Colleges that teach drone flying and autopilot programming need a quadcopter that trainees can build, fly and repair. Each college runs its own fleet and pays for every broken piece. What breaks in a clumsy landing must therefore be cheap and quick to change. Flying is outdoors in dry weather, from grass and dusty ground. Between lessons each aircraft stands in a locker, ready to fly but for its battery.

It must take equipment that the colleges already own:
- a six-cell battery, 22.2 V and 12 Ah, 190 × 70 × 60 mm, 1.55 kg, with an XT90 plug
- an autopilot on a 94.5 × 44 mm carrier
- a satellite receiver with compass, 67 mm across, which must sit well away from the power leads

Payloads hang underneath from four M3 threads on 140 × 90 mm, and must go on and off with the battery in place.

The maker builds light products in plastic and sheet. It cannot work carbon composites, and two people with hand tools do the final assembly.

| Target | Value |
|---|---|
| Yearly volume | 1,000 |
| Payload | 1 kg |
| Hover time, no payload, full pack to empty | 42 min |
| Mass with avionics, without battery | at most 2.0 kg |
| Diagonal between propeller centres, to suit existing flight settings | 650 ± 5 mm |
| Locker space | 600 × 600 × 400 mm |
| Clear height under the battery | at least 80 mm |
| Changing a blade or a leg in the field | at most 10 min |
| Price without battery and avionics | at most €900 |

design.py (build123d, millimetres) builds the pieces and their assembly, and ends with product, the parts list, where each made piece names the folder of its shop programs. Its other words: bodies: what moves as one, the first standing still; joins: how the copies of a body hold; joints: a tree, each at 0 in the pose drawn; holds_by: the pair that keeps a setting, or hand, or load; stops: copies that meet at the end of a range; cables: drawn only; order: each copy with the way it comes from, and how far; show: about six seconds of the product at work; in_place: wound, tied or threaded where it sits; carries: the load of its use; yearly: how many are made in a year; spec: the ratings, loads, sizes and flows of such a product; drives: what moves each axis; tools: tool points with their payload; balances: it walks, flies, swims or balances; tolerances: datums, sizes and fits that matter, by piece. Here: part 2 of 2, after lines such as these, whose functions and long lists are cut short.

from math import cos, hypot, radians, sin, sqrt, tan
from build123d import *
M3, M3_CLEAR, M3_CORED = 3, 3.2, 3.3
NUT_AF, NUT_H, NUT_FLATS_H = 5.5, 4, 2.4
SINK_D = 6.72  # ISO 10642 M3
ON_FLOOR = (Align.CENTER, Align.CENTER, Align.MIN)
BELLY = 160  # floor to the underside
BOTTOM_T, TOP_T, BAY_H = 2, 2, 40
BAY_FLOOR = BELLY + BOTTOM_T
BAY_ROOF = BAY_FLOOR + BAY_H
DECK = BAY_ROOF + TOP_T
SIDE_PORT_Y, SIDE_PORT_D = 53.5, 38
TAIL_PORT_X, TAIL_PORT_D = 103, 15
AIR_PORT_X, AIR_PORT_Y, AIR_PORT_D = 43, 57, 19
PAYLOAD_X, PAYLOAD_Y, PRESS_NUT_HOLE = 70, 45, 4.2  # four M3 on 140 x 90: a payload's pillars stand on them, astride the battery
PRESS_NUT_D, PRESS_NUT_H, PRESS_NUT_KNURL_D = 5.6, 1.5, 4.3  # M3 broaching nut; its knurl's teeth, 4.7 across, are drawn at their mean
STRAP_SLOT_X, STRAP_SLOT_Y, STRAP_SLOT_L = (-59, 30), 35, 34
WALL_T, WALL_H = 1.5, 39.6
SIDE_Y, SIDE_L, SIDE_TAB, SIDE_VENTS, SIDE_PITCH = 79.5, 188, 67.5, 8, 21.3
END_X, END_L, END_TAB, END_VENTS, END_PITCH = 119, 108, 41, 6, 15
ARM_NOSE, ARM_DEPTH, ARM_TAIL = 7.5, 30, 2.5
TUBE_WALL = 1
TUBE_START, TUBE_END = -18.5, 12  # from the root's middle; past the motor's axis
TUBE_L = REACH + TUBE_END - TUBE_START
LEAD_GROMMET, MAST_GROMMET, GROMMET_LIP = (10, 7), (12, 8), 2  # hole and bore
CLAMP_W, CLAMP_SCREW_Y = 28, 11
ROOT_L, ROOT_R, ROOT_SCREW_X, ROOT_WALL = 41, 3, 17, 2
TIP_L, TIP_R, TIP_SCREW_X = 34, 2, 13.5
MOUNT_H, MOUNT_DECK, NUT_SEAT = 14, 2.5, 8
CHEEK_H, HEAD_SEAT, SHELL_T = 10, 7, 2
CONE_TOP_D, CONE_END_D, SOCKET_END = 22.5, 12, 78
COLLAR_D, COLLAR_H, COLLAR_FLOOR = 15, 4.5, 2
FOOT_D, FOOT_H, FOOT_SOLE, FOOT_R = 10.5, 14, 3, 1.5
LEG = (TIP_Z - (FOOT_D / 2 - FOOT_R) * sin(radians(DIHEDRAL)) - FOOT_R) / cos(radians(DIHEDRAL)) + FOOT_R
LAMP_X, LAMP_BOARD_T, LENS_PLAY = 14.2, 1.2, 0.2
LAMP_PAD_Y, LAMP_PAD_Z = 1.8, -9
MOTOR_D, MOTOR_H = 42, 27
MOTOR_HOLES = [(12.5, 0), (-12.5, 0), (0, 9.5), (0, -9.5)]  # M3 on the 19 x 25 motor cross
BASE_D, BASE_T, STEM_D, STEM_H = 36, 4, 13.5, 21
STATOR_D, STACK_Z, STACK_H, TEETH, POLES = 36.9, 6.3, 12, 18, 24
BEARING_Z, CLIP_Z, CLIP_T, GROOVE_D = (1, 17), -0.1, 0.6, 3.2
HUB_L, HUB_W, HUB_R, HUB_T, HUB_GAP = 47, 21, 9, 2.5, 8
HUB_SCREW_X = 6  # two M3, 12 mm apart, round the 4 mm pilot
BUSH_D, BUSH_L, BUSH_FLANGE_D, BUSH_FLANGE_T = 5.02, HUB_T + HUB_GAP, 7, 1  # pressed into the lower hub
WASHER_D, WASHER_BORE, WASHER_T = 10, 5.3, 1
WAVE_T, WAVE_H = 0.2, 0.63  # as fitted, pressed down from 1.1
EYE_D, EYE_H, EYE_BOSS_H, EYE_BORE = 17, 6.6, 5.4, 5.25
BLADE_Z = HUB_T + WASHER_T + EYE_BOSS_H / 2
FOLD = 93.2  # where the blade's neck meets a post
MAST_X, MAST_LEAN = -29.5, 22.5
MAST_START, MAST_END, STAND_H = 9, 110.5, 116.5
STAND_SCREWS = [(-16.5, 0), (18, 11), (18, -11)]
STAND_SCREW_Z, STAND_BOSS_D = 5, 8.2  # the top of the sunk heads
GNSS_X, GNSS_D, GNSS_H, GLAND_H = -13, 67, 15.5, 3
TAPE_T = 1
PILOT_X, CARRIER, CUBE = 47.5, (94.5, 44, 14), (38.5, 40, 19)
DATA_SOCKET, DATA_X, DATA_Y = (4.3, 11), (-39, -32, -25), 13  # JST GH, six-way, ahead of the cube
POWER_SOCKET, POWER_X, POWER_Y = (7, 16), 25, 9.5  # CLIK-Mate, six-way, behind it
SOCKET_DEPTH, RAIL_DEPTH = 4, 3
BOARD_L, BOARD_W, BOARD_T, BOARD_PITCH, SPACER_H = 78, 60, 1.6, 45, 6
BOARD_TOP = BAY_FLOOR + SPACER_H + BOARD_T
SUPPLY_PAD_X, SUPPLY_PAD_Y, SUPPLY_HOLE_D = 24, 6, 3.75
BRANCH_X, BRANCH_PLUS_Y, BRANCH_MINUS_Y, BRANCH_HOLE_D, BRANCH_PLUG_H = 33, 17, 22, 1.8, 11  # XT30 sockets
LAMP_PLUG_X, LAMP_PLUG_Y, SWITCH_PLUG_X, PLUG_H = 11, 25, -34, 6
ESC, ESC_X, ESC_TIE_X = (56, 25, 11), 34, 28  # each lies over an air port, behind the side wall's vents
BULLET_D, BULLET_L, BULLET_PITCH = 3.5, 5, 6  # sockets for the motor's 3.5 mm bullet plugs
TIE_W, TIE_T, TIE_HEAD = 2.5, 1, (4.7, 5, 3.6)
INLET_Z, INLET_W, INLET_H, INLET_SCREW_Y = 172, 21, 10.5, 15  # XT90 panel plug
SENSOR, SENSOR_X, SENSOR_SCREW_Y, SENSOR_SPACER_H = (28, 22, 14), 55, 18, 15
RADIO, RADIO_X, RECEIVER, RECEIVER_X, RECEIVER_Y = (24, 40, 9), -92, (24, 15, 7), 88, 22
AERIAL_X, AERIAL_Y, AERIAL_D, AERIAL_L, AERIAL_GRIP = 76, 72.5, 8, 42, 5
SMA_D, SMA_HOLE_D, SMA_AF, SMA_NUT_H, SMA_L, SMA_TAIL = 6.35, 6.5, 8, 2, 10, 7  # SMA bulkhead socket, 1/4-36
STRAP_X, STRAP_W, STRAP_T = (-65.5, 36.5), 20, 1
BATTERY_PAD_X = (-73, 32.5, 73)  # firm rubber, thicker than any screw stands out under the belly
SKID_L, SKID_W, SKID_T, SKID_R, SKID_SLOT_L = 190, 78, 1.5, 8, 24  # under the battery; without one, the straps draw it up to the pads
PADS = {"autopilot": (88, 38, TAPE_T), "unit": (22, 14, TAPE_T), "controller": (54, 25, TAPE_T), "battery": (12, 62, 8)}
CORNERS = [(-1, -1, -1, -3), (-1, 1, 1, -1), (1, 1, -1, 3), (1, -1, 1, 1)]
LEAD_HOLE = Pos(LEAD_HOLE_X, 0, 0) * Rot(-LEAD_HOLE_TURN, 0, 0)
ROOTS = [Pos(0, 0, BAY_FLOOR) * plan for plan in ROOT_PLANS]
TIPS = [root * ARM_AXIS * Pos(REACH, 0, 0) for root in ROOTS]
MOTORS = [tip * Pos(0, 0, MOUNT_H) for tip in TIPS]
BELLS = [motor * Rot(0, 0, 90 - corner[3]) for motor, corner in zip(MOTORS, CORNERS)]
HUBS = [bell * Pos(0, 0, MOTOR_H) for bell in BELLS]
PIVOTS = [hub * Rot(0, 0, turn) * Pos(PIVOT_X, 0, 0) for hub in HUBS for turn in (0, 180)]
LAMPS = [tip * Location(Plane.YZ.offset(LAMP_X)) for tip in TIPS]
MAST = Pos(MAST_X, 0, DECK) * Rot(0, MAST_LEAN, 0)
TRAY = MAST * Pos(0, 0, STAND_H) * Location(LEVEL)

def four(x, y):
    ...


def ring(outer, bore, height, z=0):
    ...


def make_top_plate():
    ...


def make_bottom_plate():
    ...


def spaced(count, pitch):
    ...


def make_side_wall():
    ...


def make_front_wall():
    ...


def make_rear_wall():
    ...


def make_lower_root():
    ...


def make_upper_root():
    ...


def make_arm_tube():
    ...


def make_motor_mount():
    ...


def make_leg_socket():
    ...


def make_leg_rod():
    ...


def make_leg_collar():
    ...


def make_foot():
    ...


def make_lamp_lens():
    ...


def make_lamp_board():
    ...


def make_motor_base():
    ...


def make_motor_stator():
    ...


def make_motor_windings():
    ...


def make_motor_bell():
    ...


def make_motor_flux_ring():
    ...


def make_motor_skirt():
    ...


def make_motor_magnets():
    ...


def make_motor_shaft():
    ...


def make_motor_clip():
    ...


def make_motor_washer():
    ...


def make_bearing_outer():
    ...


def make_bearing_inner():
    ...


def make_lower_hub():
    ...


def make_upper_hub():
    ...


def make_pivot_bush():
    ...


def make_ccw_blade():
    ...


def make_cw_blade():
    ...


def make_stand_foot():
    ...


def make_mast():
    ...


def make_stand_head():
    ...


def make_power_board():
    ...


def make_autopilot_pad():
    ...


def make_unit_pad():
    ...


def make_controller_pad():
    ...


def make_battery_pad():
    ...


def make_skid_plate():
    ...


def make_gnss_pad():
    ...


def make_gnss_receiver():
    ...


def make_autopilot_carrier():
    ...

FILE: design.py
def make_autopilot_cube():
    length, width, height = CUBE
    with BuildPart() as cube:
        with BuildSketch():
            RectangleRounded(length, width, 5)
        extrude(amount=height)
        chamfer(cube.edges().group_by(Axis.Z)[-1], 1)
        with Locations((2, -width / 2, 0), (length / 2, -width / 2, 0)):  # notches for the USB socket and the card
            Box(11, 8, 10, mode=Mode.SUBTRACT)
        with BuildSketch(Plane.XZ.offset(width / 2 - 4)), Locations((2, 2.5)):  # micro USB
            RectangleRounded(7.5, 2.5, 0.8)
            RectangleRounded(6.9, 1.9, 0.5, mode=Mode.SUBTRACT)
        extrude(amount=3.5)
    return cube.part


def unit(length, width, height):
    with BuildPart() as case:
        Box(length, width, height, align=ON_FLOOR)
        fillet(case.edges().filter_by(Axis.X), 1.5)
    return case.part


def make_speed_controller():
    with BuildPart() as controller:
        add(unit(*ESC))
        with BuildSketch(Plane.YZ.offset(ESC[0] / 2)):
            with Locations(*((y, ESC[2] / 2) for y in spaced(3, BULLET_PITCH))):
                Circle(BULLET_D / 2)
        extrude(amount=-BULLET_L, mode=Mode.SUBTRACT)
    return controller.part


def make_controller_tie():
    """Drawn tight round the controller and the plate under it."""
    over, under = TAPE_T + ESC[2], -BOTTOM_T
    with BuildPart() as tie:
        with BuildSketch(Plane.YZ), Locations((0, (over + under) / 2)):
            RectangleRounded(ESC[1] + 2 * TIE_T, over - under + 2 * TIE_T, TIE_T + 0.4)
            RectangleRounded(ESC[1], over - under, 0.4, mode=Mode.SUBTRACT)
        extrude(amount=TIE_W / 2, both=True)
        with Locations((0, 0, over)):
            Box(*TIE_HEAD, align=ON_FLOOR)
    return tie.part


def make_power_sensor():
    with BuildPart() as sensor:
        add(unit(*SENSOR))
        with BuildSketch():  # its board stands out on both sides
            SlotCenterToCenter(2 * SENSOR_SCREW_Y, 8, rotation=90)
            with Locations((0, SENSOR_SCREW_Y), (0, -SENSOR_SCREW_Y)):
                Circle(M3_CLEAR / 2, mode=Mode.SUBTRACT)
        extrude(amount=BOARD_T)
    return sensor.part


def make_control_receiver():
    return unit(*RECEIVER)


def make_telemetry_radio():
    return unit(*RADIO)


def make_aerial_nut():
    with BuildPart() as nut:
        with BuildSketch():
            RegularPolygon(SMA_AF / 2, 6, major_radius=False)
            Circle(SMA_D / 2, mode=Mode.SUBTRACT)
        extrude(amount=SMA_NUT_H)
    return nut.part


def make_aerial_socket():
    with BuildPart() as socket:
        with BuildSketch():
            RegularPolygon(SMA_AF / 2, 6, major_radius=False)
        extrude(amount=SMA_NUT_H)
        Cylinder(1.5, SMA_TAIL, align=ON_FLOOR)
        with Locations((0, 0, -SMA_L)):
            Cylinder(SMA_D / 2, SMA_L, align=ON_FLOOR)
        chamfer(socket.edges().group_by(Axis.Z)[0], 0.4)
    return socket.part


def make_aerial():
    """From the SMA socket's end."""
    with BuildPart() as aerial:
        with BuildSketch(Plane.XZ):
            Polygon((0, 0), (0, -AERIAL_L), (AERIAL_D / 2 - 1, -AERIAL_L), (AERIAL_D / 2, -AERIAL_GRIP), (AERIAL_D / 2, AERIAL_GRIP),
                    (SMA_D / 2, AERIAL_GRIP), (SMA_D / 2, 0), align=None)
        revolve(axis=Axis.Z)
        fillet(aerial.edges().group_by(Axis.Z)[0], 2)
    return aerial.part


def make_battery_inlet():
    with BuildPart() as inlet:
        with BuildSketch():
            RectangleRounded(2 * INLET_SCREW_Y + 8, INLET_H + 2.5, 3)
            with Locations((INLET_SCREW_Y, 0), (-INLET_SCREW_Y, 0)):
                Circle(M3_CLEAR / 2, mode=Mode.SUBTRACT)
        extrude(amount=2.5)
        with BuildSketch(Plane.XY.offset(4)):
            RectangleRounded(INLET_W, INLET_H, 1.5)
        extrude(amount=-16)
        with BuildSketch(Plane.XY.offset(4)) as mouth:  # keyed by two cut corners
            Rectangle(INLET_W - 2, INLET_H - 2)
            chamfer(mouth.vertices().group_by(Axis.X)[0], 2.5)
        extrude(amount=-11, mode=Mode.SUBTRACT)
        with Locations((SUPPLY_PAD_Y - 0.5, 0, -17), (0.5 - SUPPLY_PAD_Y, 0, -17)):
            Cylinder(2.25, 19, align=ON_FLOOR)
    return inlet.part


def make_battery_strap():
    over, under = BOTTOM_T + STRAP_T, -PADS["battery"][2] - SKID_T - STRAP_T
    with BuildPart() as strap:
        with BuildSketch(Plane.YZ):
            with Locations((0, (over + under) / 2)):
                RectangleRounded(2 * STRAP_SLOT_Y + STRAP_T, over - under, STRAP_T + 0.4)
                RectangleRounded(2 * STRAP_SLOT_Y - STRAP_T, over - under - 2 * STRAP_T, 0.4, mode=Mode.SUBTRACT)
            with Locations((0, under - STRAP_T / 2)):  # the hook-and-loop lap
                Rectangle(1.6 * STRAP_SLOT_Y, STRAP_T)
        extrude(amount=STRAP_W / 2, both=True)
    return strap.part


# ---- Standard parts

def screw(head, length, key, top):
    """head: its outline as (radius, z), from the shank to the top."""
    with BuildPart() as part:
        with BuildSketch(Plane.XZ):
            Polygon((0, -length), (M3 / 2 - 0.35, -length), (M3 / 2, 0.35 - length), *head, (0, top), align=None)
        revolve(axis=Axis.Z)
        with BuildSketch(Plane.XY.offset(top)):
            RegularPolygon(key / 2, 6, major_radius=False)
        extrude(amount=-1.1, mode=Mode.SUBTRACT)
    return part.part


def make_button_screw(length):
    return screw([(1.5, 0), (2.85, 0), (2.85, 0.3), (2.5, 0.85), (1.9, 1.35), (1.25, 1.65)], length, 2, 1.65)


def make_cap_screw():
    return screw([(1.5, 0), (2.75, 0), (2.75, 2.7), (2.5, 3)], 20, 2.5, 3)


def make_countersunk_screw():
    return screw([(1.5, 1.5 - SINK_D / 2), (SINK_D / 2, 0)], 12, 2, 0)


def make_press_nut():
    with BuildPart() as nut:
        add(ring(PRESS_NUT_D, M3, PRESS_NUT_H))
        add(ring(PRESS_NUT_KNURL_D, M3, PRESS_NUT_H, -PRESS_NUT_H))
        chamfer(nut.edges().group_by(Axis.Z)[0].sort_by(SortBy.RADIUS)[-1], 0.2)
    return nut.part


def make_locknut():
    with BuildPart() as nut:
        with BuildSketch():
            RegularPolygon(NUT_AF / 2, 6, major_radius=False)
        extrude(amount=NUT_FLATS_H)
        Cylinder(2.6, NUT_H, align=ON_FLOOR)
        fillet(nut.edges().group_by(Axis.Z)[-1], 0.6)
        Hole(M3 / 2)
    return nut.part


def make_mast_grommet():
    hole, bore = MAST_GROMMET
    with BuildPart() as grommet:
        with Locations((0, 0, GROMMET_LIP / 2), (0, 0, -TOP_T - GROMMET_LIP / 2)):
            Cylinder(hole / 2 + GROMMET_LIP, GROMMET_LIP)
        fillet(grommet.edges(), 0.4 * GROMMET_LIP)
        with Locations((0, 0, -TOP_T)):
            Cylinder(hole / 2, TOP_T, align=ON_FLOOR)
        Hole(bore / 2)
        fillet([e for e in grommet.edges().filter_by(GeomType.CIRCLE) if abs(e.radius - bore / 2) < 0.01], 0.2 * GROMMET_LIP)
    return grommet.part


def make_lead_grommet():
    """As it sits, bent to the tube's nose."""
    hole, bore = LEAD_GROMMET
    with BuildPart() as grommet:
        with BuildSketch(Plane.YZ):
            Circle(ARM_NOSE + GROMMET_LIP)
            Circle(ARM_NOSE - TUBE_WALL - GROMMET_LIP, mode=Mode.SUBTRACT)
        extrude(amount=hole, both=True)
        add(ring(hole + 2 * GROMMET_LIP, bore, ARM_DEPTH, 1), mode=Mode.INTERSECT)
        add(LEAD_HOLE.inverse() * make_arm_tube(), mode=Mode.SUBTRACT)
    return grommet.part


def make_spacer(height):
    return ring(6, M3_CLEAR, height)


def make_nylon_washer():
    return ring(WASHER_D, WASHER_BORE, WASHER_T)


def make_wave_washer():
    with BuildPart() as washer:
        with BuildSketch(Plane.XZ):
            with BuildLine():
                low, high = (ThreePointArc((-WASHER_D / 2, z), (0, WAVE_H - WAVE_T + z), (WASHER_D / 2, z)) for z in (0, WAVE_T))
                Line(low @ 0, high @ 0)
                Line(low @ 1, high @ 1)
            make_face()
        extrude(amount=WASHER_D, both=True)
        add(ring(WASHER_D - 0.1, WASHER_BORE, 2 * WAVE_H, -WAVE_T), mode=Mode.INTERSECT)
    return washer.part


if __name__ == "__main__":
    FLIP = Rot(180, 0, 0)
    FRONT, REAR = slice(0, 2), slice(2, 4)
    lower_root, upper_root, mount, socket = make_lower_root(), make_upper_root(), make_motor_mount(), make_leg_socket()
    tube, rod, collar, foot = make_arm_tube(), make_leg_rod(), make_leg_collar(), make_foot()
    lens, lamp_board = make_lamp_lens(), make_lamp_board()
    controller, controller_pad, controller_tie = make_speed_controller(), make_controller_pad(), make_controller_tie()
    base, stator, windings, bell = make_motor_base(), make_motor_stator(), make_motor_windings(), make_motor_bell()
    flux_ring, skirt, magnets, shaft = make_motor_flux_ring(), make_motor_skirt(), make_motor_magnets(), make_motor_shaft()
    clip, shaft_washer, outer, inner = make_motor_clip(), make_motor_washer(), make_bearing_outer(), make_bearing_inner()
    lower_hub, upper_hub, bush, ccw_blade, cw_blade = make_lower_hub(), make_upper_hub(), make_pivot_bush(), make_ccw_blade(), make_cw_blade()
    side_wall, strap, battery_pad, unit_pad = make_side_wall(), make_battery_strap(), make_battery_pad(), make_unit_pad()
    m3x6, m3x8, m3x10, m3x16, m3x25, m3x50 = (make_button_screw(length) for length in (6, 8, 10, 16, 25, 50))
    cap_screw, sunk_screw, nut, press_nut = make_cap_screw(), make_countersunk_screw(), make_locknut(), make_press_nut()
    spacer, tall_spacer = make_spacer(SPACER_H), make_spacer(SENSOR_SPACER_H)
    nylon_washer, wave_washer, lead_grommet = make_nylon_washer(), make_wave_washer(), make_lead_grommet()
    aerial_socket, aerial_nut, aerial = make_aerial_socket(), make_aerial_nut(), make_aerial()
    root_screws = [root * Pos(x, y) for root in ROOTS for x, y in four(ROOT_SCREW_X, CLAMP_SCREW_Y)]
    tip_screws = [tip * Pos(x, y) for tip in TIPS for x, y in four(TIP_SCREW_X, CLAMP_SCREW_Y)]
    board_screws = [Pos(x, y) for x, y in four(BOARD_PITCH / 2, BOARD_PITCH / 2)]
    inlet = Location(Plane.YZ.offset(END_X + WALL_T / 2)) * Pos(0, INLET_Z)
    sensor_screws = [Pos(SENSOR_X, y) for y in (SENSOR_SCREW_Y, -SENSOR_SCREW_Y)]
    stand_screws = [Pos(MAST_X + x, y) for x, y in STAND_SCREWS]
    controllers = [Pos(sx * ESC_X, sy * AIR_PORT_Y, BAY_FLOOR) * Rot(0, 0, 90 - 90 * sx) for sx, sy, _, _ in CORNERS]
    radios = [Pos(RADIO_X, 0, BAY_FLOOR), Pos(RECEIVER_X, RECEIVER_Y, BAY_FLOOR)]
    aerials = [Pos(x, AERIAL_Y, BAY_FLOOR) for x in (-AERIAL_X, AERIAL_X)]
    assembly = Compound(children=[
        Pos(0, 0, BELLY) * make_bottom_plate(),  # Bottom plate-1
        Pos(0, 0, BAY_ROOF) * make_top_plate(),  # Top plate-1
        *[Pos(0, y + WALL_T / 2, BAY_FLOOR) * Rot(90, 0, 0) * side_wall for y in (-SIDE_Y, SIDE_Y)],  # Side wall
        Location(Plane.YZ.offset(-END_X - WALL_T / 2)) * Pos(0, BAY_FLOOR) * make_front_wall(),  # Front wall-1
        Location(Plane.YZ.offset(END_X - WALL_T / 2)) * Pos(0, BAY_FLOOR) * make_rear_wall(),  # Rear wall-1
        *[root * lower_root for root in ROOTS[FRONT]],  # Front lower root joint
        *[root * lower_root for root in ROOTS[REAR]],  # Rear lower root joint
        *[root * upper_root for root in ROOTS[FRONT]],  # Front upper root joint
        *[root * upper_root for root in ROOTS[REAR]],  # Rear upper root joint
        *[place * Pos(0, 0, BAY_H + TOP_T) * m3x50 for place in root_screws],  # Root screw
        *[place * Pos(0, 0, -BOTTOM_T) * FLIP * nut for place in root_screws],  # Root nut
        *[tip * tube for tip in TIPS],  # Arm tube
        *[tip * LEAD_HOLE * lead_grommet for tip in TIPS],  # Lead grommet
        *[tip * mount for tip in TIPS[FRONT]],  # Front motor mount
        *[tip * mount for tip in TIPS[REAR]],  # Rear motor mount
        *[tip * socket for tip in TIPS[FRONT]],  # Front leg socket
        *[tip * socket for tip in TIPS[REAR]],  # Rear leg socket
        *[place * Pos(0, 0, -HEAD_SEAT) * FLIP * cap_screw for place in tip_screws],  # Tip screw
        *[place * Pos(0, 0, NUT_SEAT) * nut for place in tip_screws],  # Tip nut
        *[tip * Pos(0, 0, FOOT_SOLE - LEG) * rod for tip in TIPS],  # Leg rod
        *[tip * Pos(0, 0, -SOCKET_END - COLLAR_FLOOR) * collar for tip in TIPS],  # Leg collar
        *[tip * Pos(0, 0, -LEG) * foot for tip in TIPS],  # Foot
        *[lamp * lens for lamp in LAMPS],  # Lamp lens
        *[lamp * Pos(0, 0, -LAMP_BOARD_T) * lamp_board for lamp in LAMPS],  # Lamp board
        *[place * controller_pad for place in controllers],  # Controller pad
        *[place * Pos(0, 0, TAPE_T) * controller for place in controllers],  # Speed controller
        *[place * Pos(ESC_TIE_X - ESC_X, 0) * controller_tie for place in controllers],  # Controller tie
        *[motor * base for motor in MOTORS],  # Motor base
        *[motor * stator for motor in MOTORS],  # Motor stator
        *[motor * windings for motor in MOTORS],  # Motor windings
        *[motor * Pos(0, 0, z) * outer for motor in MOTORS for z in BEARING_Z],  # Motor bearing outer ring
        *[motor * Pos(0, 0, z) * inner for motor in MOTORS for z in BEARING_Z],  # Motor bearing inner ring
        *[place * bell for place in BELLS],  # Motor bell
        *[place * flux_ring for place in BELLS],  # Motor flux ring
        *[place * skirt for place in BELLS],  # Motor skirt
        *[place * magnets for place in BELLS],  # Motor magnets
        *[place * shaft for place in BELLS],  # Motor shaft
        *[place * shaft_washer for place in BELLS],  # Motor shaft washer
        *[place * clip for place in BELLS],  # Motor circlip
        *[motor * Pos(x, y, -MOUNT_DECK) * FLIP * m3x6 for motor in MOTORS for x, y in MOTOR_HOLES],  # Motor screw, thread lock
        *[hub * lower_hub for hub in HUBS],  # Lower propeller hub
        *[hub * Pos(0, 0, HUB_T + HUB_GAP) * upper_hub for hub in HUBS],  # Upper propeller hub
        *[hub * Pos(x, 0, HUB_T) * m3x8 for hub in HUBS for x in (HUB_SCREW_X, -HUB_SCREW_X)],  # Hub screw, thread lock
        *[pivot * bush for pivot in PIVOTS],  # Pivot bush
        *[pivot * Pos(0, 0, z) * nylon_washer for pivot in PIVOTS for z in (HUB_T, BLADE_Z + EYE_BOSS_H / 2)],  # Friction washer
        *[pivot * Pos(0, 0, BLADE_Z + EYE_BOSS_H / 2 + WASHER_T) * wave_washer for pivot in PIVOTS],  # Wave washer
        *[pivot * Pos(0, 0, 2 * HUB_T + HUB_GAP) * sunk_screw for pivot in PIVOTS],  # Pivot screw, thread lock
        *[pivot * Pos(0, 0, BLADE_Z) * ccw_blade for k, pivot in enumerate(PIVOTS) if CORNERS[k // 2][2] > 0],  # Propeller blade CCW
        *[pivot * Pos(0, 0, BLADE_Z) * cw_blade for k, pivot in enumerate(PIVOTS) if CORNERS[k // 2][2] < 0],  # Propeller blade CW
        Pos(MAST_X, 0, DECK) * make_mast_grommet(),  # Mast grommet-1
        MAST * make_stand_foot(),  # Stand foot-1
        *[place * Pos(0, 0, DECK + STAND_SCREW_Z) * sunk_screw for place in stand_screws],  # Stand screw
        *[place * Pos(0, 0, BAY_ROOF) * FLIP * nut for place in stand_screws],  # Stand nut
        MAST * Pos(0, 0, MAST_START) * make_mast(),  # Mast-1
        MAST * Pos(0, 0, STAND_H) * make_stand_head(),  # Stand head-1
        TRAY * make_gnss_pad(),  # GNSS pad-1
        TRAY * Pos(GNSS_X, 0, TAPE_T) * make_gnss_receiver(),  # GNSS receiver-1
        Pos(PILOT_X, 0, DECK) * make_autopilot_pad(),  # Autopilot pad-1
        Pos(PILOT_X, 0, DECK + TAPE_T) * make_autopilot_carrier(),  # Autopilot carrier-1
        Pos(PILOT_X, 0, DECK + TAPE_T + CARRIER[2]) * make_autopilot_cube(),  # Autopilot cube-1
        Pos(0, 0, BAY_FLOOR + SPACER_H) * Rot(0, 0, 180) * make_power_board(),  # Power distribution board-1
        *[place * Pos(0, 0, BAY_FLOOR) * spacer for place in board_screws],  # Board spacer
        *[place * Pos(0, 0, BELLY) * FLIP * m3x16 for place in board_screws],  # Board screw
        *[place * Pos(0, 0, BOARD_TOP) * nut for place in board_screws],  # Board nut
        inlet * make_battery_inlet(),  # Battery inlet-1
        *[inlet * Pos(y, 0, 2.5) * m3x10 for y in (INLET_SCREW_Y, -INLET_SCREW_Y)],  # Inlet screw
        *[inlet * Pos(y, 0, -WALL_T) * FLIP * nut for y in (INLET_SCREW_Y, -INLET_SCREW_Y)],  # Inlet nut
        Pos(SENSOR_X, 0, BAY_FLOOR + SENSOR_SPACER_H) * make_power_sensor(),  # Power sensor-1
        *[place * Pos(0, 0, BAY_FLOOR) * tall_spacer for place in sensor_screws],  # Sensor spacer
        *[place * Pos(0, 0, BELLY) * FLIP * m3x25 for place in sensor_screws],  # Sensor screw
        *[place * Pos(0, 0, BAY_FLOOR + SENSOR_SPACER_H + BOARD_T) * nut for place in sensor_screws],  # Sensor nut
        *[place * unit_pad for place in radios],  # Unit pad
        radios[0] * Pos(0, 0, TAPE_T) * make_telemetry_radio(),  # Telemetry radio-1
        radios[1] * Pos(0, 0, TAPE_T) * make_control_receiver(),  # Control receiver-1
        *[place * aerial_socket for place in aerials],  # Aerial socket
        *[place * Pos(0, 0, -BOTTOM_T - SMA_NUT_H) * aerial_nut for place in aerials],  # Aerial nut
        aerials[0] * Pos(0, 0, -SMA_L) * aerial,  # Telemetry aerial-1
        aerials[1] * Pos(0, 0, -SMA_L) * aerial,  # Control aerial-1
        *[Pos(x, y, BAY_FLOOR) * press_nut for x, y in four(PAYLOAD_X, PAYLOAD_Y)],  # Payload nut
        *[Pos(x, 0, BELLY) * FLIP * battery_pad for x in BATTERY_PAD_X],  # Battery pad
        Pos(0, 0, BELLY - PADS["battery"][2] - SKID_T) * make_skid_plate(),  # Skid plate-1
        *[Pos(x, 0, BELLY) * strap for x in STRAP_X],  # Battery strap
    ])


# ---- The product

def made(folder, material, finish, **more):
    return {"folder": folder, "material": material, "finish": finish, **more}


def bought(name, material, finish, grams, **more):
    return {"bought": name, "material": material, "finish": finish, "grams": grams, **more}


def tapped(points, start, end):
    return [{"male": False, "d": M3, "pitch": 0.5, "from": [x, y, start], "to": [x, y, end]} for x, y in points]


def sma_thread(male, start, end):
    return [{"male": male, "d": SMA_D, "pitch": 0.706, "from": [0, 0, start], "to": [0, 0, end]}]


def copies(name, corner, each=1):
    """The copies of a piece at one corner, 0 to 3."""
    return [f"{name}-{corner * each + k + 1}" for k in range(each)]


def every(name, count):
    return copies(name, 0, count)


def coloured(name, corner):
    return f"{'Front' if corner < 2 else 'Rear'} {name}-{corner % 2 + 1}"


def blade_at(pivot):
    corner, k = divmod(pivot, 2)
    return f"Propeller blade {'CCW' if CORNERS[corner][2] > 0 else 'CW'}-{corner // 2 * 2 + k + 1}"


def point(place, *xyz):
    return list((place * Pos(*xyz)).position)


def way(place, *xyz):
    return list((place * Pos(*xyz)).position - place.position)


def put(names, source=(0, 0, 1), travel=30, place=Location()):
    return {"put": [names] if isinstance(names, str) else names, "from": way(place, *source), "travel": travel}


CARBON = "phenolic laminate"
NYLON = "PA6-GF30"
WEAVE, ORANGE, BLACK, PALE = "#3a3a3c plastic", "#f0660f plastic", "#1e1e1e plastic", "#d2d2d2 plastic"
MOTOR = "brushless outrunner motor 4012, 370 KV, 22.2 V 22 A, shaft 4"
AUTOPILOT = "Cube autopilot with gyros, accelerometers and barometer on its carrier, 5 V 2.5 W"
NAMES = ["front left", "front right", "rear right", "rear left"]
MOTOR_FIXED = [("Motor base", 1), ("Motor stator", 1), ("Motor windings", 1), ("Motor bearing outer ring", 2)]
MOTOR_TURNING = [("Motor bell", 1), ("Motor flux ring", 1), ("Motor skirt", 1), ("Motor magnets", 1), ("Motor shaft", 1),
                 ("Motor shaft washer", 1), ("Motor circlip", 1), ("Motor bearing inner ring", 2)]
HUB_PARTS = [("Lower propeller hub", 1), ("Upper propeller hub", 1), ("Hub screw, thread lock", 2), ("Pivot bush", 2),
             ("Friction washer", 4), ("Wave washer", 2), ("Pivot screw, thread lock", 2)]
UP, DOWN = (0, 0, 1), (0, 0, -1)


def parts(kinds, corner):
    return [copy for name, each in kinds for copy in copies(name, corner, each)]


def arm_steps(c):
    tip = TIPS[c]
    return [
        {"group": f"motor {c + 1}", "steps": [
            {"put": [coloured("motor mount", c)]}, put(copies("Tip nut", c, 4), UP, 10, tip),
            put(parts(MOTOR_FIXED + MOTOR_TURNING, c), UP, 10, tip), put(copies("Motor screw, thread lock", c, 4), DOWN, 25, tip)]},
        {"group": f"lamp {c + 1}", "steps": [{"put": copies("Lamp lens", c)}, put(copies("Lamp board", c), (-1, 0, 0), 10, tip)]},
        {"group": f"tube {c + 1}", "steps": [{"put": copies("Arm tube", c)}, put(copies("Lead grommet", c), UP, 15, tip * LEAD_HOLE)]},
        {"group": f"arm {c + 1}", "steps": [
            {"put": [coloured("leg socket", c)]}, put(f"@tube {c + 1}", UP, 30, tip), put(f"@lamp {c + 1}", UP, 30, tip),
            put(f"@motor {c + 1}", UP, 20, tip), put(copies("Tip screw", c, 4), DOWN, 40, tip), put(copies("Leg collar", c), DOWN, 10, tip),
            put(copies("Leg rod", c), DOWN, 45, tip), put(copies("Foot", c), DOWN, 20, tip)]}]


def propeller_steps(c):
    hub, washers = HUBS[c], copies("Friction washer", c, 4)
    return [
        {"group": f"hub {c + 1}", "steps": [{"put": copies("Lower propeller hub", c)}, put(copies("Pivot bush", c, 2), DOWN, 15, hub)]},
        *(put(names, UP, 20, hub) for names in (
            f"@hub {c + 1}", copies("Hub screw, thread lock", c, 2), washers[::2], [blade_at(2 * c), blade_at(2 * c + 1)], washers[1::2],
            copies("Wave washer", c, 2), copies("Upper propeller hub", c), copies("Pivot screw, thread lock", c, 2)))]

def cable(d, colour, corners):
    """A lead from point to point, its corners rounded to four diameters where there is room."""
    corners = [Vector(*p) for p in corners]
    legs = [b - a for a, b in zip(corners, corners[1:])]
    wanted = [0, *(4 * d * tan(radians(a.get_angle(b)) / 2) for a, b in zip(legs, legs[1:])), 0]
    room = [min(1, 0.98 * leg.length / (a + b)) for leg, a, b in zip(legs, wanted, wanted[1:])]
    cuts = [0, *(cut * min(a, b) for cut, a, b in zip(wanted[1:], room, room[1:])), 0]
    through = [["frame", list(corner + leg.normalized() * along), list(leg.normalized())]
               for corner, leg, a, b in zip(corners, legs, cuts, cuts[1:]) for along in (a, leg.length - b)]
    return {"d": d, "finish": f"{colour} rubber", "through": through}


def bundle(core, across, colours):
    """Three leads that lie round one line."""
    frames = [Location(Plane(p, x_dir=Vector(*w).cross(Vector(*across)), z_dir=w)) for _, p, w in core["through"]]
    return [{"d": core["d"], "finish": f"{colour} rubber",
             "through": [["frame", point(frame * Rot(0, 0, turn), 0.59 * core["d"], 0, 0), way(frame, *UP)] for frame in frames]}
            for turn, colour in zip(range(86, 360, 120), colours)]


def three_wires(corners):
    """Supply, ground and signal, side by side."""
    return bundle(cable(1, "black", corners), (1, 1, 1), ("black", "red", "white"))


def in_bay(corners, sx=1, sy=1):
    return [(sx * x, sy * y, BAY_FLOOR + z) for x, y, z in corners]


def motor_leads(tip):
    """From the windings through the mount's slot and the grommet into the tube."""
    points = [Vector(*point(tip, *p)) for p in ((6.9, 8.2, MOUNT_H + STACK_Z - 1.4), (5.3, 6.1, 13), (0.7, 4.9, 6), (-7, -3.9, -3.4), (-28, 0, -2))]
    turns = [(b - a).normalized() + (c - b).normalized() for a, b, c in zip(points, points[1:], points[2:])]
    ways = [Vector(*way(tip, *DOWN)), *turns, Vector(*way(tip, -1, 0, 0))]
    return bundle({"d": 1.8, "through": [["frame", list(p), list(w.normalized())] for p, w in zip(points, ways)]}, way(tip, 0, 1, 0), ["black"] * 3)


def corner_cables(c):
    tip, (sx, sy, _, _) = TIPS[c], CORNERS[c]
    inner, outer, level = ESC_X - ESC[0] / 2, ESC_X + ESC[0] / 2, TAPE_T + ESC[2] / 2
    pad, hand, mouth = BOARD_TOP - BAY_FLOOR, sx * sy, TUBE_END - TUBE_L - 11
    phases = motor_leads(tip)
    for k, lead in zip((-1, 0, 1), phases):  # out of the tube, and in a service loop to the controller's sockets
        start, y = Vector(*lead["through"][-1][1]), AIR_PORT_Y + k * BULLET_PITCH
        loop = in_bay([(59 - 2 * k, 35 - 2 * k, 23), (59 - 2 * k, y, 23), (outer + 14.5, y, 23), (outer + 14.5, y, level), (outer - BULLET_L, y, level)], sx, sy)
        lead["through"] += cable(lead["d"], "black", [start, start + Vector(*way(tip, mouth + 28, 0, 0)), *loop])["through"][1:]
    supply = [cable(2.8, colour, in_bay([(inner, y, level), (-inner + 2, y, level), (-inner + 2, y, top), (BRANCH_X, pin, top),
                                        (BRANCH_X, pin, pad + BRANCH_PLUG_H)], sx, sy))
              for colour, y, pin, top in (("red", AIR_PORT_Y + 10 * hand, BRANCH_PLUS_Y, 32), ("black", AIR_PORT_Y - 6 * hand, BRANCH_MINUS_Y, 29))]
    y, rail = AIR_PORT_Y + 2 * hand, sy * (3.5 + 1.5 * sx)
    signal = cable(1.5, "white", [*in_bay([(inner, y, level), (0, y, level), (0, y, 34.5)], sx, sy), *in_bay([(30, rail, 34.5)]), *to_servo_rail(rail)])
    lamp = [cable(1, colour, [
        *(point(tip, *p) for p in ((LAMP_X - LAMP_BOARD_T, k * LAMP_PAD_Y, LAMP_PAD_Z), (5, k * LAMP_PAD_Y, LAMP_PAD_Z), (-15, 0.6 * k, -13), (mouth, 0.6 * k, -13))),
        *in_bay([(48, 31 + 0.6 * k, 14), (LAMP_PLUG_X, 34 + 0.6 * k, 21), (LAMP_PLUG_X, LAMP_PLUG_Y - k, 21), (LAMP_PLUG_X, LAMP_PLUG_Y - k, pad + PLUG_H)], sx, sy)])
        for colour, k in (("red", 1), ("black", -1))]
    return [*phases, *supply, signal, *lamp]


def to_servo_rail(y, x=TAIL_PORT_X - 1, rise=-2):
    """Up through the tail port and into the autopilot's end."""
    z = DECK + TAPE_T + CARRIER[2] / 2 + rise
    return [(x, y, BAY_FLOOR + 34.5), (x, y, z), (PILOT_X + CARRIER[0] / 2 - RAIL_DEPTH, y, z)]


def to_top_socket(port_x, x, y, rise):
    """Up through the right port, and down into a socket in the autopilot's top."""
    top, port_y = DECK + TAPE_T + CARRIER[2], SIDE_PORT_Y - 11
    return [(port_x, port_y, BAY_ROOF - 5), (port_x, port_y, top + rise), (PILOT_X + x, y, top + rise), (PILOT_X + x, y, top - SOCKET_DEPTH)]


def aerial_lead(sx, x, y, z):
    """Coaxial, from a radio to its socket in the floor."""
    return cable(1.2, "black", in_bay([(x, y, z), (65, y, z), (65, 45, 2.5), (65, AERIAL_Y, 2.5), (65, AERIAL_Y, 16), (AERIAL_X, AERIAL_Y, 16),
                                       (AERIAL_X, AERIAL_Y, SMA_TAIL)], sx))


def body_cables():
    pins, sensor_in, sensor_out = END_X + WALL_T / 2 - 17, SENSOR_X + SENSOR[0] / 2, SENSOR_X - SENSOR[0] / 2
    sensor_z, sensor_top = (BAY_FLOOR + SENSOR_SPACER_H + SENSOR[2] * share for share in (0.5, 1))
    return [
        *(lead for colour, y in (("red", -SUPPLY_PAD_Y), ("black", SUPPLY_PAD_Y)) for lead in (
            cable(5, colour, [(pins, y, INLET_Z), (pins - 8, y, INLET_Z), (sensor_in + 8, y, sensor_z), (sensor_in, y, sensor_z)]),
            cable(5, colour, [(sensor_out, y, sensor_z), (sensor_out - 8, y, sensor_z), (5, y, sensor_z + 5), (-SUPPLY_PAD_X, y, sensor_z + 5),
                              (-SUPPLY_PAD_X, y, BOARD_TOP)]))),
        cable(1.5, "white", [(-SWITCH_PLUG_X, 0, BOARD_TOP + PLUG_H), (-SWITCH_PLUG_X, 0, BAY_FLOOR + 34.5), *to_servo_rail(0)]),
        *three_wires([*in_bay([(RECEIVER_X + 6, RECEIVER_Y, TAPE_T + RECEIVER[2]), (RECEIVER_X + 6, RECEIVER_Y, 26), (TAIL_PORT_X + 4, 0, 26)]),
                      *to_servo_rail(0, TAIL_PORT_X + 4, 2)[1:]]),
        cable(3, "black", [point(TRAY, 0, 0, TAPE_T - GLAND_H), point(MAST, 0, 0, MAST_END - 10), point(MAST, 0, 0, -14), (-30, 28, BAY_ROOF - 8),
                           *to_top_socket(-6, DATA_X[0], DATA_Y, 7)]),
        *three_wires([*in_bay([(RADIO_X, 14, TAPE_T + RADIO[2]), (RADIO_X, 14, 37.5), (-50, 24, 37.5), (-5, 24, 37.5)]), *to_top_socket(3, DATA_X[2], DATA_Y, 4)]),
        *three_wires([(SENSOR_X - 6, 8, sensor_top), (SENSOR_X - 6, 8, BAY_ROOF - 3), (10, 43, BAY_ROOF - 3), (10, 43, DECK + 6), (PILOT_X + POWER_X, 28, DECK + 6),
                      *((PILOT_X + POWER_X, y, DECK + TAPE_T + CARRIER[2] + z) for y, z in ((28, 4), (POWER_Y, 4), (POWER_Y, -SOCKET_DEPTH)))]),
        aerial_lead(-1, -RADIO_X - RADIO[0] / 2, 14, TAPE_T + RADIO[2] / 2),
        aerial_lead(1, RECEIVER_X - RECEIVER[0] / 2, RECEIVER_Y, TAPE_T + RECEIVER[2] / 2),
    ]


product = {
    "name": "Carbon fibre quadcopter",
    "yearly": 1000,
    "pieces": {
        "Bottom plate": made("bottom_plate", CARBON, WEAVE),
        "Top plate": made("top_plate", CARBON, "#505052 plastic"),
        "Side wall": made("side_wall", CARBON, WEAVE),
        "Front wall": made("front_wall", CARBON, WEAVE),
        "Rear wall": made("rear_wall", CARBON, WEAVE),
        **{f"{end} {name}": made(folder, NYLON, colour) for end, colour in (("Front", ORANGE), ("Rear", BLACK))
           for name, folder in (("lower root joint", "lower_root"), ("upper root joint", "upper_root"),
                                ("motor mount", "motor_mount"), ("leg socket", "leg_socket"))},
        "Arm tube": made("arm_tube", CARBON, "#4a4a4c plastic"),
        "Leg rod": made("leg_rod", CARBON, BLACK),
        "Leg collar": made("leg_collar", "TPU", "black rubber"),
        "Foot": made("foot", "TPU", "black rubber"),
        "Lamp lens": made("lamp_lens", "PC", "clear"),
        "Lamp board": made("lamp_board", "FR4", "white paint"),
        "Lower propeller hub": made("lower_hub", "aluminium 6061-T6", "black anodised"),
        "Upper propeller hub": made("upper_hub", "aluminium 6061-T6", "black anodised"),
        "Pivot bush": made("pivot_bush", "brass C360", "brass", threads=tapped([(0, 0)], BUSH_L, -BUSH_FLANGE_T)),
        "Propeller blade CCW": made("ccw_blade", NYLON, "#484848 plastic"),
        "Propeller blade CW": made("cw_blade", NYLON, "#484848 plastic"),
        "Stand foot": made("stand_foot", NYLON, PALE),
        "Mast": made("mast", CARBON, PALE),
        "Stand head": made("stand_head", NYLON, PALE),
        "Power distribution board": made("power_board", "FR4", "black paint"),
        **{f"{name} pad": made(f"{name.lower()}_pad", "foam", "black foam") for name in ("Autopilot", "GNSS", "Unit", "Controller")},
        "Battery pad": made("battery_pad", "rubber EPDM", "black rubber"),
        "Skid plate": made("skid_plate", "aluminium 6061-T6", "black anodised"),
        "Motor base": bought(MOTOR, "aluminium 7075", "black anodised", 13, threads=tapped(MOTOR_HOLES, 0, BASE_T)),
        "Motor stator": bought(MOTOR, "silicon steel", "steel", 42),
        "Motor windings": bought(MOTOR, "copper", "copper", 27),
        "Motor bearing outer ring": bought(MOTOR, "bearing steel", "steel", 1.2),
        "Motor bearing inner ring": bought(MOTOR, "bearing steel", "steel", 0.5),
        "Motor bell": bought(MOTOR, "aluminium 7075", "dark grey anodised", 8,
                             threads=tapped([(HUB_SCREW_X, 0), (-HUB_SCREW_X, 0)], MOTOR_H, MOTOR_H - BASE_T)),
        "Motor flux ring": bought(MOTOR, "steel", "black paint", 16),
        "Motor skirt": bought(MOTOR, "aluminium 7075", "dark grey anodised", 2.3),
        "Motor magnets": bought(MOTOR, "neodymium", "nickel", 13),
        "Motor shaft": bought(MOTOR, "hardened steel", "steel", 3.3),
        "Motor shaft washer": bought(MOTOR, "brass", "brass", 0.07),
        "Motor circlip": bought(MOTOR, "spring steel", "blackened steel", 0.1),
        "Speed controller": bought("brushless speed controller 40 A, 6S 22.2 V, sleeved, with 3.5 mm motor sockets", "circuit board", BLACK, 26),
        "Controller tie": bought("cable tie 2.5 x 160, nylon, 80 N", "pa66", BLACK, 0.45, flexible=True),
        "Autopilot carrier": bought(AUTOPILOT, "plastic", PALE, 40),
        "Autopilot cube": bought(AUTOPILOT, "aluminium", "#f8a878 paint", 33),
        "GNSS receiver": bought("GNSS receiver with compass, CAN, 5 V 1 W", "plastic", PALE, 49),
        "Power sensor": bought("power module 90 A with current sensor and 5 V 3 A regulator", "circuit board", BLACK, 18),
        "Telemetry radio": bought("telemetry radio 915 MHz with coaxial aerial lead, 5 V 0.5 W", "plastic", BLACK, 12),
        "Control receiver": bought("radio control receiver 2.4 GHz with coaxial aerial lead, 5 V 0.3 W", "plastic", BLACK, 4),
        "Aerial socket": bought("SMA bulkhead socket for 1.13 mm coaxial cable", "brass", "gold", 3, threads=sma_thread(True, -1, -SMA_L)),
        "Aerial nut": bought("SMA panel nut 1/4-36, 8 across flats", "brass", "gold", 0.4, threads=sma_thread(False, 0, SMA_NUT_H)),
        **{f"{name} aerial": bought(f"stub aerial {band} with SMA plug", "plastic", BLACK, 4, threads=sma_thread(False, AERIAL_GRIP, 0))
           for name, band in (("Telemetry", "915 MHz"), ("Control", "2.4 GHz"))},
        "Battery inlet": bought("XT90 panel plug, keyed, 45 A lasting, 90 A peak", "nylon and brass", "#e8c020 plastic", 10),
        "Battery strap": bought("hook-and-loop battery strap, 20 x 400 webbing", "fabric", "black fabric", 5, flexible=True),
        "Root screw": bought("button head socket screw M3 x 50, 10.9", "steel", "blackened steel", 2.9,
                             threads=[{"male": True, "d": M3, "pitch": 0.5, "from": [0, 0, 0], "to": [0, 0, -50]}]),
        "Tip screw": {"bought": "ISO4762 M3x20", "finish": "blackened steel"},
        "Motor screw, thread lock": {"bought": "ISO7380 M3x6", "finish": "blackened steel"},
        "Hub screw, thread lock": {"bought": "ISO7380 M3x8", "finish": "blackened steel"},  # longer than the hub's gap, so it is captive
        "Pivot screw, thread lock": {"bought": "ISO10642 M3x12", "finish": "blackened steel"},
        "Board screw": {"bought": "ISO7380 M3x16", "finish": "blackened steel"},
        "Inlet screw": {"bought": "ISO7380 M3x10", "finish": "blackened steel"},
        "Sensor screw": {"bought": "ISO7380 M3x25", "finish": "blackened steel"},
        "Stand screw": {"bought": "ISO10642 M3x12", "finish": "blackened steel"},
        **{f"{name} nut": {"bought": "ISO10511 M3", "finish": "blackened steel"} for name in ("Root", "Tip", "Board", "Inlet", "Sensor", "Stand")},
        "Payload nut": bought("broaching nut M3 for laminate, knurled shank, for a 4.2 mm hole", "stainless steel", "steel", 0.3,
                              threads=tapped([(0, 0)], -PRESS_NUT_H, PRESS_NUT_H)),
        "Lead grommet": bought("rubber grommet for a 10 mm hole, 10 x 7, 1 mm panel", "rubber", "black rubber", 0.65, flexible=True),
        "Mast grommet": bought("rubber grommet for a 12 mm hole, 12 x 8, 2 mm panel", "rubber", "black rubber", 0.95, flexible=True),
        "Board spacer": bought("round spacer M3 x 6, bore 3.2, outside 6, nylon", "nylon", "white plastic", 0.14),
        "Sensor spacer": bought("round spacer M3 x 15, bore 3.2, outside 6, nylon", "nylon", "white plastic", 0.35),
        "Friction washer": {"bought": "NYLON M5"},
        "Wave washer": bought("wave spring washer 5.3 x 10 x 0.2, free height 1.1, 15 N", "spring steel", "blackened steel", 0.09, flexible=True),
    },
    # The bush is the pivot screw's nut, and only its press in the hub's H7 hole keeps it from turning
    "tolerances": {"Pivot bush": {"general": "ISO 2768-mK", "features": [{"at": [BUSH_D / 2, 0, HUB_T / 2], "size": "js6"}]}},
    "bodies": {
        "frame": [],
        **{f"{name} rotor": parts(MOTOR_TURNING + HUB_PARTS, c) for c, name in enumerate(NAMES)},
        **{f"blade {k + 1}": [blade_at(k)] for k in range(len(PIVOTS))},
    },
    "joins": [
        *(join for c in range(4) for join in (
            [f"Leg collar-{c + 1}", coloured("leg socket", c), "snap"],
            *([f"Leg rod-{c + 1}", f"{other}-{c + 1}", "press"] for other in ("Leg collar", "Foot")),
            [f"Lamp board-{c + 1}", f"Lamp lens-{c + 1}", "glue"], [f"Lead grommet-{c + 1}", f"Arm tube-{c + 1}", "snap"],
            *([name, coloured("motor mount", c), "press"] for name in copies("Tip nut", c, 4)),
            [f"Payload nut-{c + 1}", "Bottom plate-1", "press"], [f"Controller pad-{c + 1}", f"Speed controller-{c + 1}", "glue"],
            *([f"Controller tie-{c + 1}", other, "tie"] for other in (f"Speed controller-{c + 1}", "Bottom plate-1")),
            *([name, f"Lower propeller hub-{c + 1}", "press"] for name in copies("Pivot bush", c, 2)))),
        *([a, b, "glue"] for a, b in (  # epoxy at the mast; the pads stick by their own adhesive faces
            ("Mast-1", "Stand foot-1"), ("Mast-1", "Stand head-1"), ("GNSS pad-1", "Stand head-1"), ("GNSS pad-1", "GNSS receiver-1"),
            ("Autopilot pad-1", "Top plate-1"), ("Autopilot pad-1", "Autopilot carrier-1"),
            ("Unit pad-1", "Telemetry radio-1"), ("Unit pad-2", "Control receiver-1"),
            *((name, "Bottom plate-1") for name in every("Unit pad", 2) + every("Controller pad", 4) + every("Battery pad", 3)))),
        ["Mast grommet-1", "Top plate-1", "snap"],
        *([name, "Bottom plate-1", "tie"] for name in every("Battery strap", 2)),  # threaded through slots and shut by hook and loop
        *([name, "Skid plate-1", "glue"] for name in every("Battery strap", 2)),  # one end, under the plate; the other laps onto it
    ],
    "joints": [
        *({"name": f"{name} rotor", "type": "hinge", "on": "frame", "moves": f"{name} rotor", "at": point(MOTORS[c], 0, 0, STEM_H / 2),
           "axis": way(MOTORS[c], *UP)} for c, name in enumerate(NAMES)),
        *({"name": f"blade {k + 1} fold", "type": "hinge", "on": f"{NAMES[k // 2]} rotor", "moves": f"blade {k + 1}",
           "at": point(pivot, 0, 0, BLADE_Z), "axis": way(pivot, 0, 0, CORNERS[k // 2][2]), "range": [-FOLD, FOLD],
           "holds_by": [f"Friction washer-{2 * k + 2}", blade_at(k)]} for k, pivot in enumerate(PIVOTS)),
    ],
    "stops": [{"joint": f"blade {k + 1} fold", "at": end, "between": [blade_at(k), f"Lower propeller hub-{k // 2 + 1}"]}
              for k in range(len(PIVOTS)) for end in (-FOLD, FOLD)],
    "drives": [{"joint": f"{name} rotor", "by": [f"Motor stator-{c + 1}", f"Motor magnets-{c + 1}"], "rated": 0.35, "peak": 0.55, "speed": 39000}
               for c, name in enumerate(NAMES)],
    "tools": [{"on": "Bottom plate-1", "at": [0, 0, BELLY], "payload_kg": 1}],  # the middle of the four payload nuts
    "balances": True,
    "carries": [{"on": ["Bottom plate-1"], "newtons": 25}],  # the battery and a payload of 1 kg
    # 22.2 V (25.2 V full), 16 A in a hover and 80 A at most: the user's 6S battery, XT90 inlet, 10 AWG pair, power sensor, distribution board,
    #   an XT30 plug and a 16 AWG pair to each 40 A controller, three 18 AWG leads in PTFE with bullet plugs to each motor (22 A).
    #   The autopilot is set to limit the sensed current to 80 A (MOT_BAT_CURR_MAX), and the throttle to 88%, which gives a motor 22.2 V
    #   of a full pack (MOT_SPIN_MAX). Pulling the battery's plug isolates all. The motor rail has no fuse, which would end a flight.
    # 5 V, 3 A from the power sensor: autopilot (with a sense wire for the battery), and from it GNSS receiver, radio and control receiver.
    # 5 V, 0.3 A from the distribution board's converter, behind a 1 A fuse: a pair to each lamp, switched by the board's transistor.
    # Autopilot outputs 1 to 4: signal and ground to each controller; output 5: the lamp switch. The motor interlock is a radio channel.
    # The lamps' plugs are two-way JST PH; the lamp switch's is three-way (signal, empty, ground), and fits none of their sockets.
    # Each radio has a coaxial lead to an SMA socket in the floor, and its aerial outside.
    "cables": [*(lead for c in range(4) for lead in corner_cables(c)), *body_cables()],
    "order": [
        {"put": ["Bottom plate-1"]},
        put(every("Payload nut", 4)), put(every("Battery pad", 3), DOWN, 10),
        put(every("Aerial socket", 2)), put(every("Aerial nut", 2), DOWN, 15),
        put(every("Board screw", 4) + every("Sensor screw", 2), DOWN, 30), put(every("Board spacer", 4) + every("Sensor spacer", 2)),
        {"group": "rear wall", "steps": [{"put": ["Rear wall-1"]}, put("Battery inlet-1", (1, 0, 0)), put(every("Inlet screw", 2), (1, 0, 0)),
                                         put(every("Inlet nut", 2), (-1, 0, 0))]},
        # Inlet, sensor and board are soldered to their leads on the bench, and go in as one harness
        put(["Power distribution board-1", "Power sensor-1"]), put("@rear wall"), put(every("Board nut", 4) + every("Sensor nut", 2)),
        # The skid plate covers the heads of the board's and sensor's screws, so it follows their nuts
        put("Skid plate-1", DOWN, 10), {"put": every("Battery strap", 2), "in_place": "threaded"},
        put(every("Unit pad", 2) + every("Controller pad", 4)), put(["Telemetry radio-1", "Control receiver-1", *every("Speed controller", 4)]),
        {"put": every("Controller tie", 4), "in_place": "threaded"},
        # The plate lies on a block as high as the belly, so that each arm stands on its own leg; combs in the vents keep the walls upright
        put(["Front wall-1", *every("Side wall", 2)]),
        put([coloured("lower root joint", c) for c in range(4)], UP, 45),
        *(step for c in range(4) for step in (*arm_steps(c), put(f"@arm {c + 1}", UP, 45))),
        put([coloured("upper root joint", c) for c in range(4)]),
        {"group": "top", "steps": [{"put": ["Top plate-1"]}, put("Mast grommet-1"), put("Stand foot-1"), put(every("Stand screw", 3), UP, 15),
                                   put(every("Stand nut", 3), DOWN, 15)]},
        put("@top"), put(every("Root screw", 16), UP, 55), put(every("Root nut", 16), DOWN, 15),
        put("Autopilot pad-1"), put(["Autopilot carrier-1", "Autopilot cube-1"]),
        put("Mast-1", UP, 25, MAST), put("Stand head-1", UP, 25, MAST), put("GNSS pad-1"), put("GNSS receiver-1"),
        put(["Telemetry aerial-1", "Control aerial-1"], DOWN, 15),
        *(step for c in range(4) for step in propeller_steps(c)),
    ],
    "show": [
        {"move": {f"blade {k + 1} fold": -80 for k in range(len(PIVOTS))}, "seconds": 1},
        {"move": {f"blade {k + 1} fold": 0 for k in range(len(PIVOTS))}, "seconds": 1},
        {"light": True, "seconds": 0.5},
        {"move": {f"{name} rotor": 2160 * corner[2] for name, corner in zip(NAMES, CORNERS)}, "seconds": 4, "steady": True},
    ],
    "spec": {
        "grams": 1820,
        "volts": 22.2, "watts": 380, "run_hours": 0.7,
        "loads": [{"on": coloured("motor mount", c), "newtons": 25, "way": way(MOTORS[c], *UP), "at": point(MOTORS[c], 0, 0, 0)} for c in (0, 2)],  # full thrust
    },
}
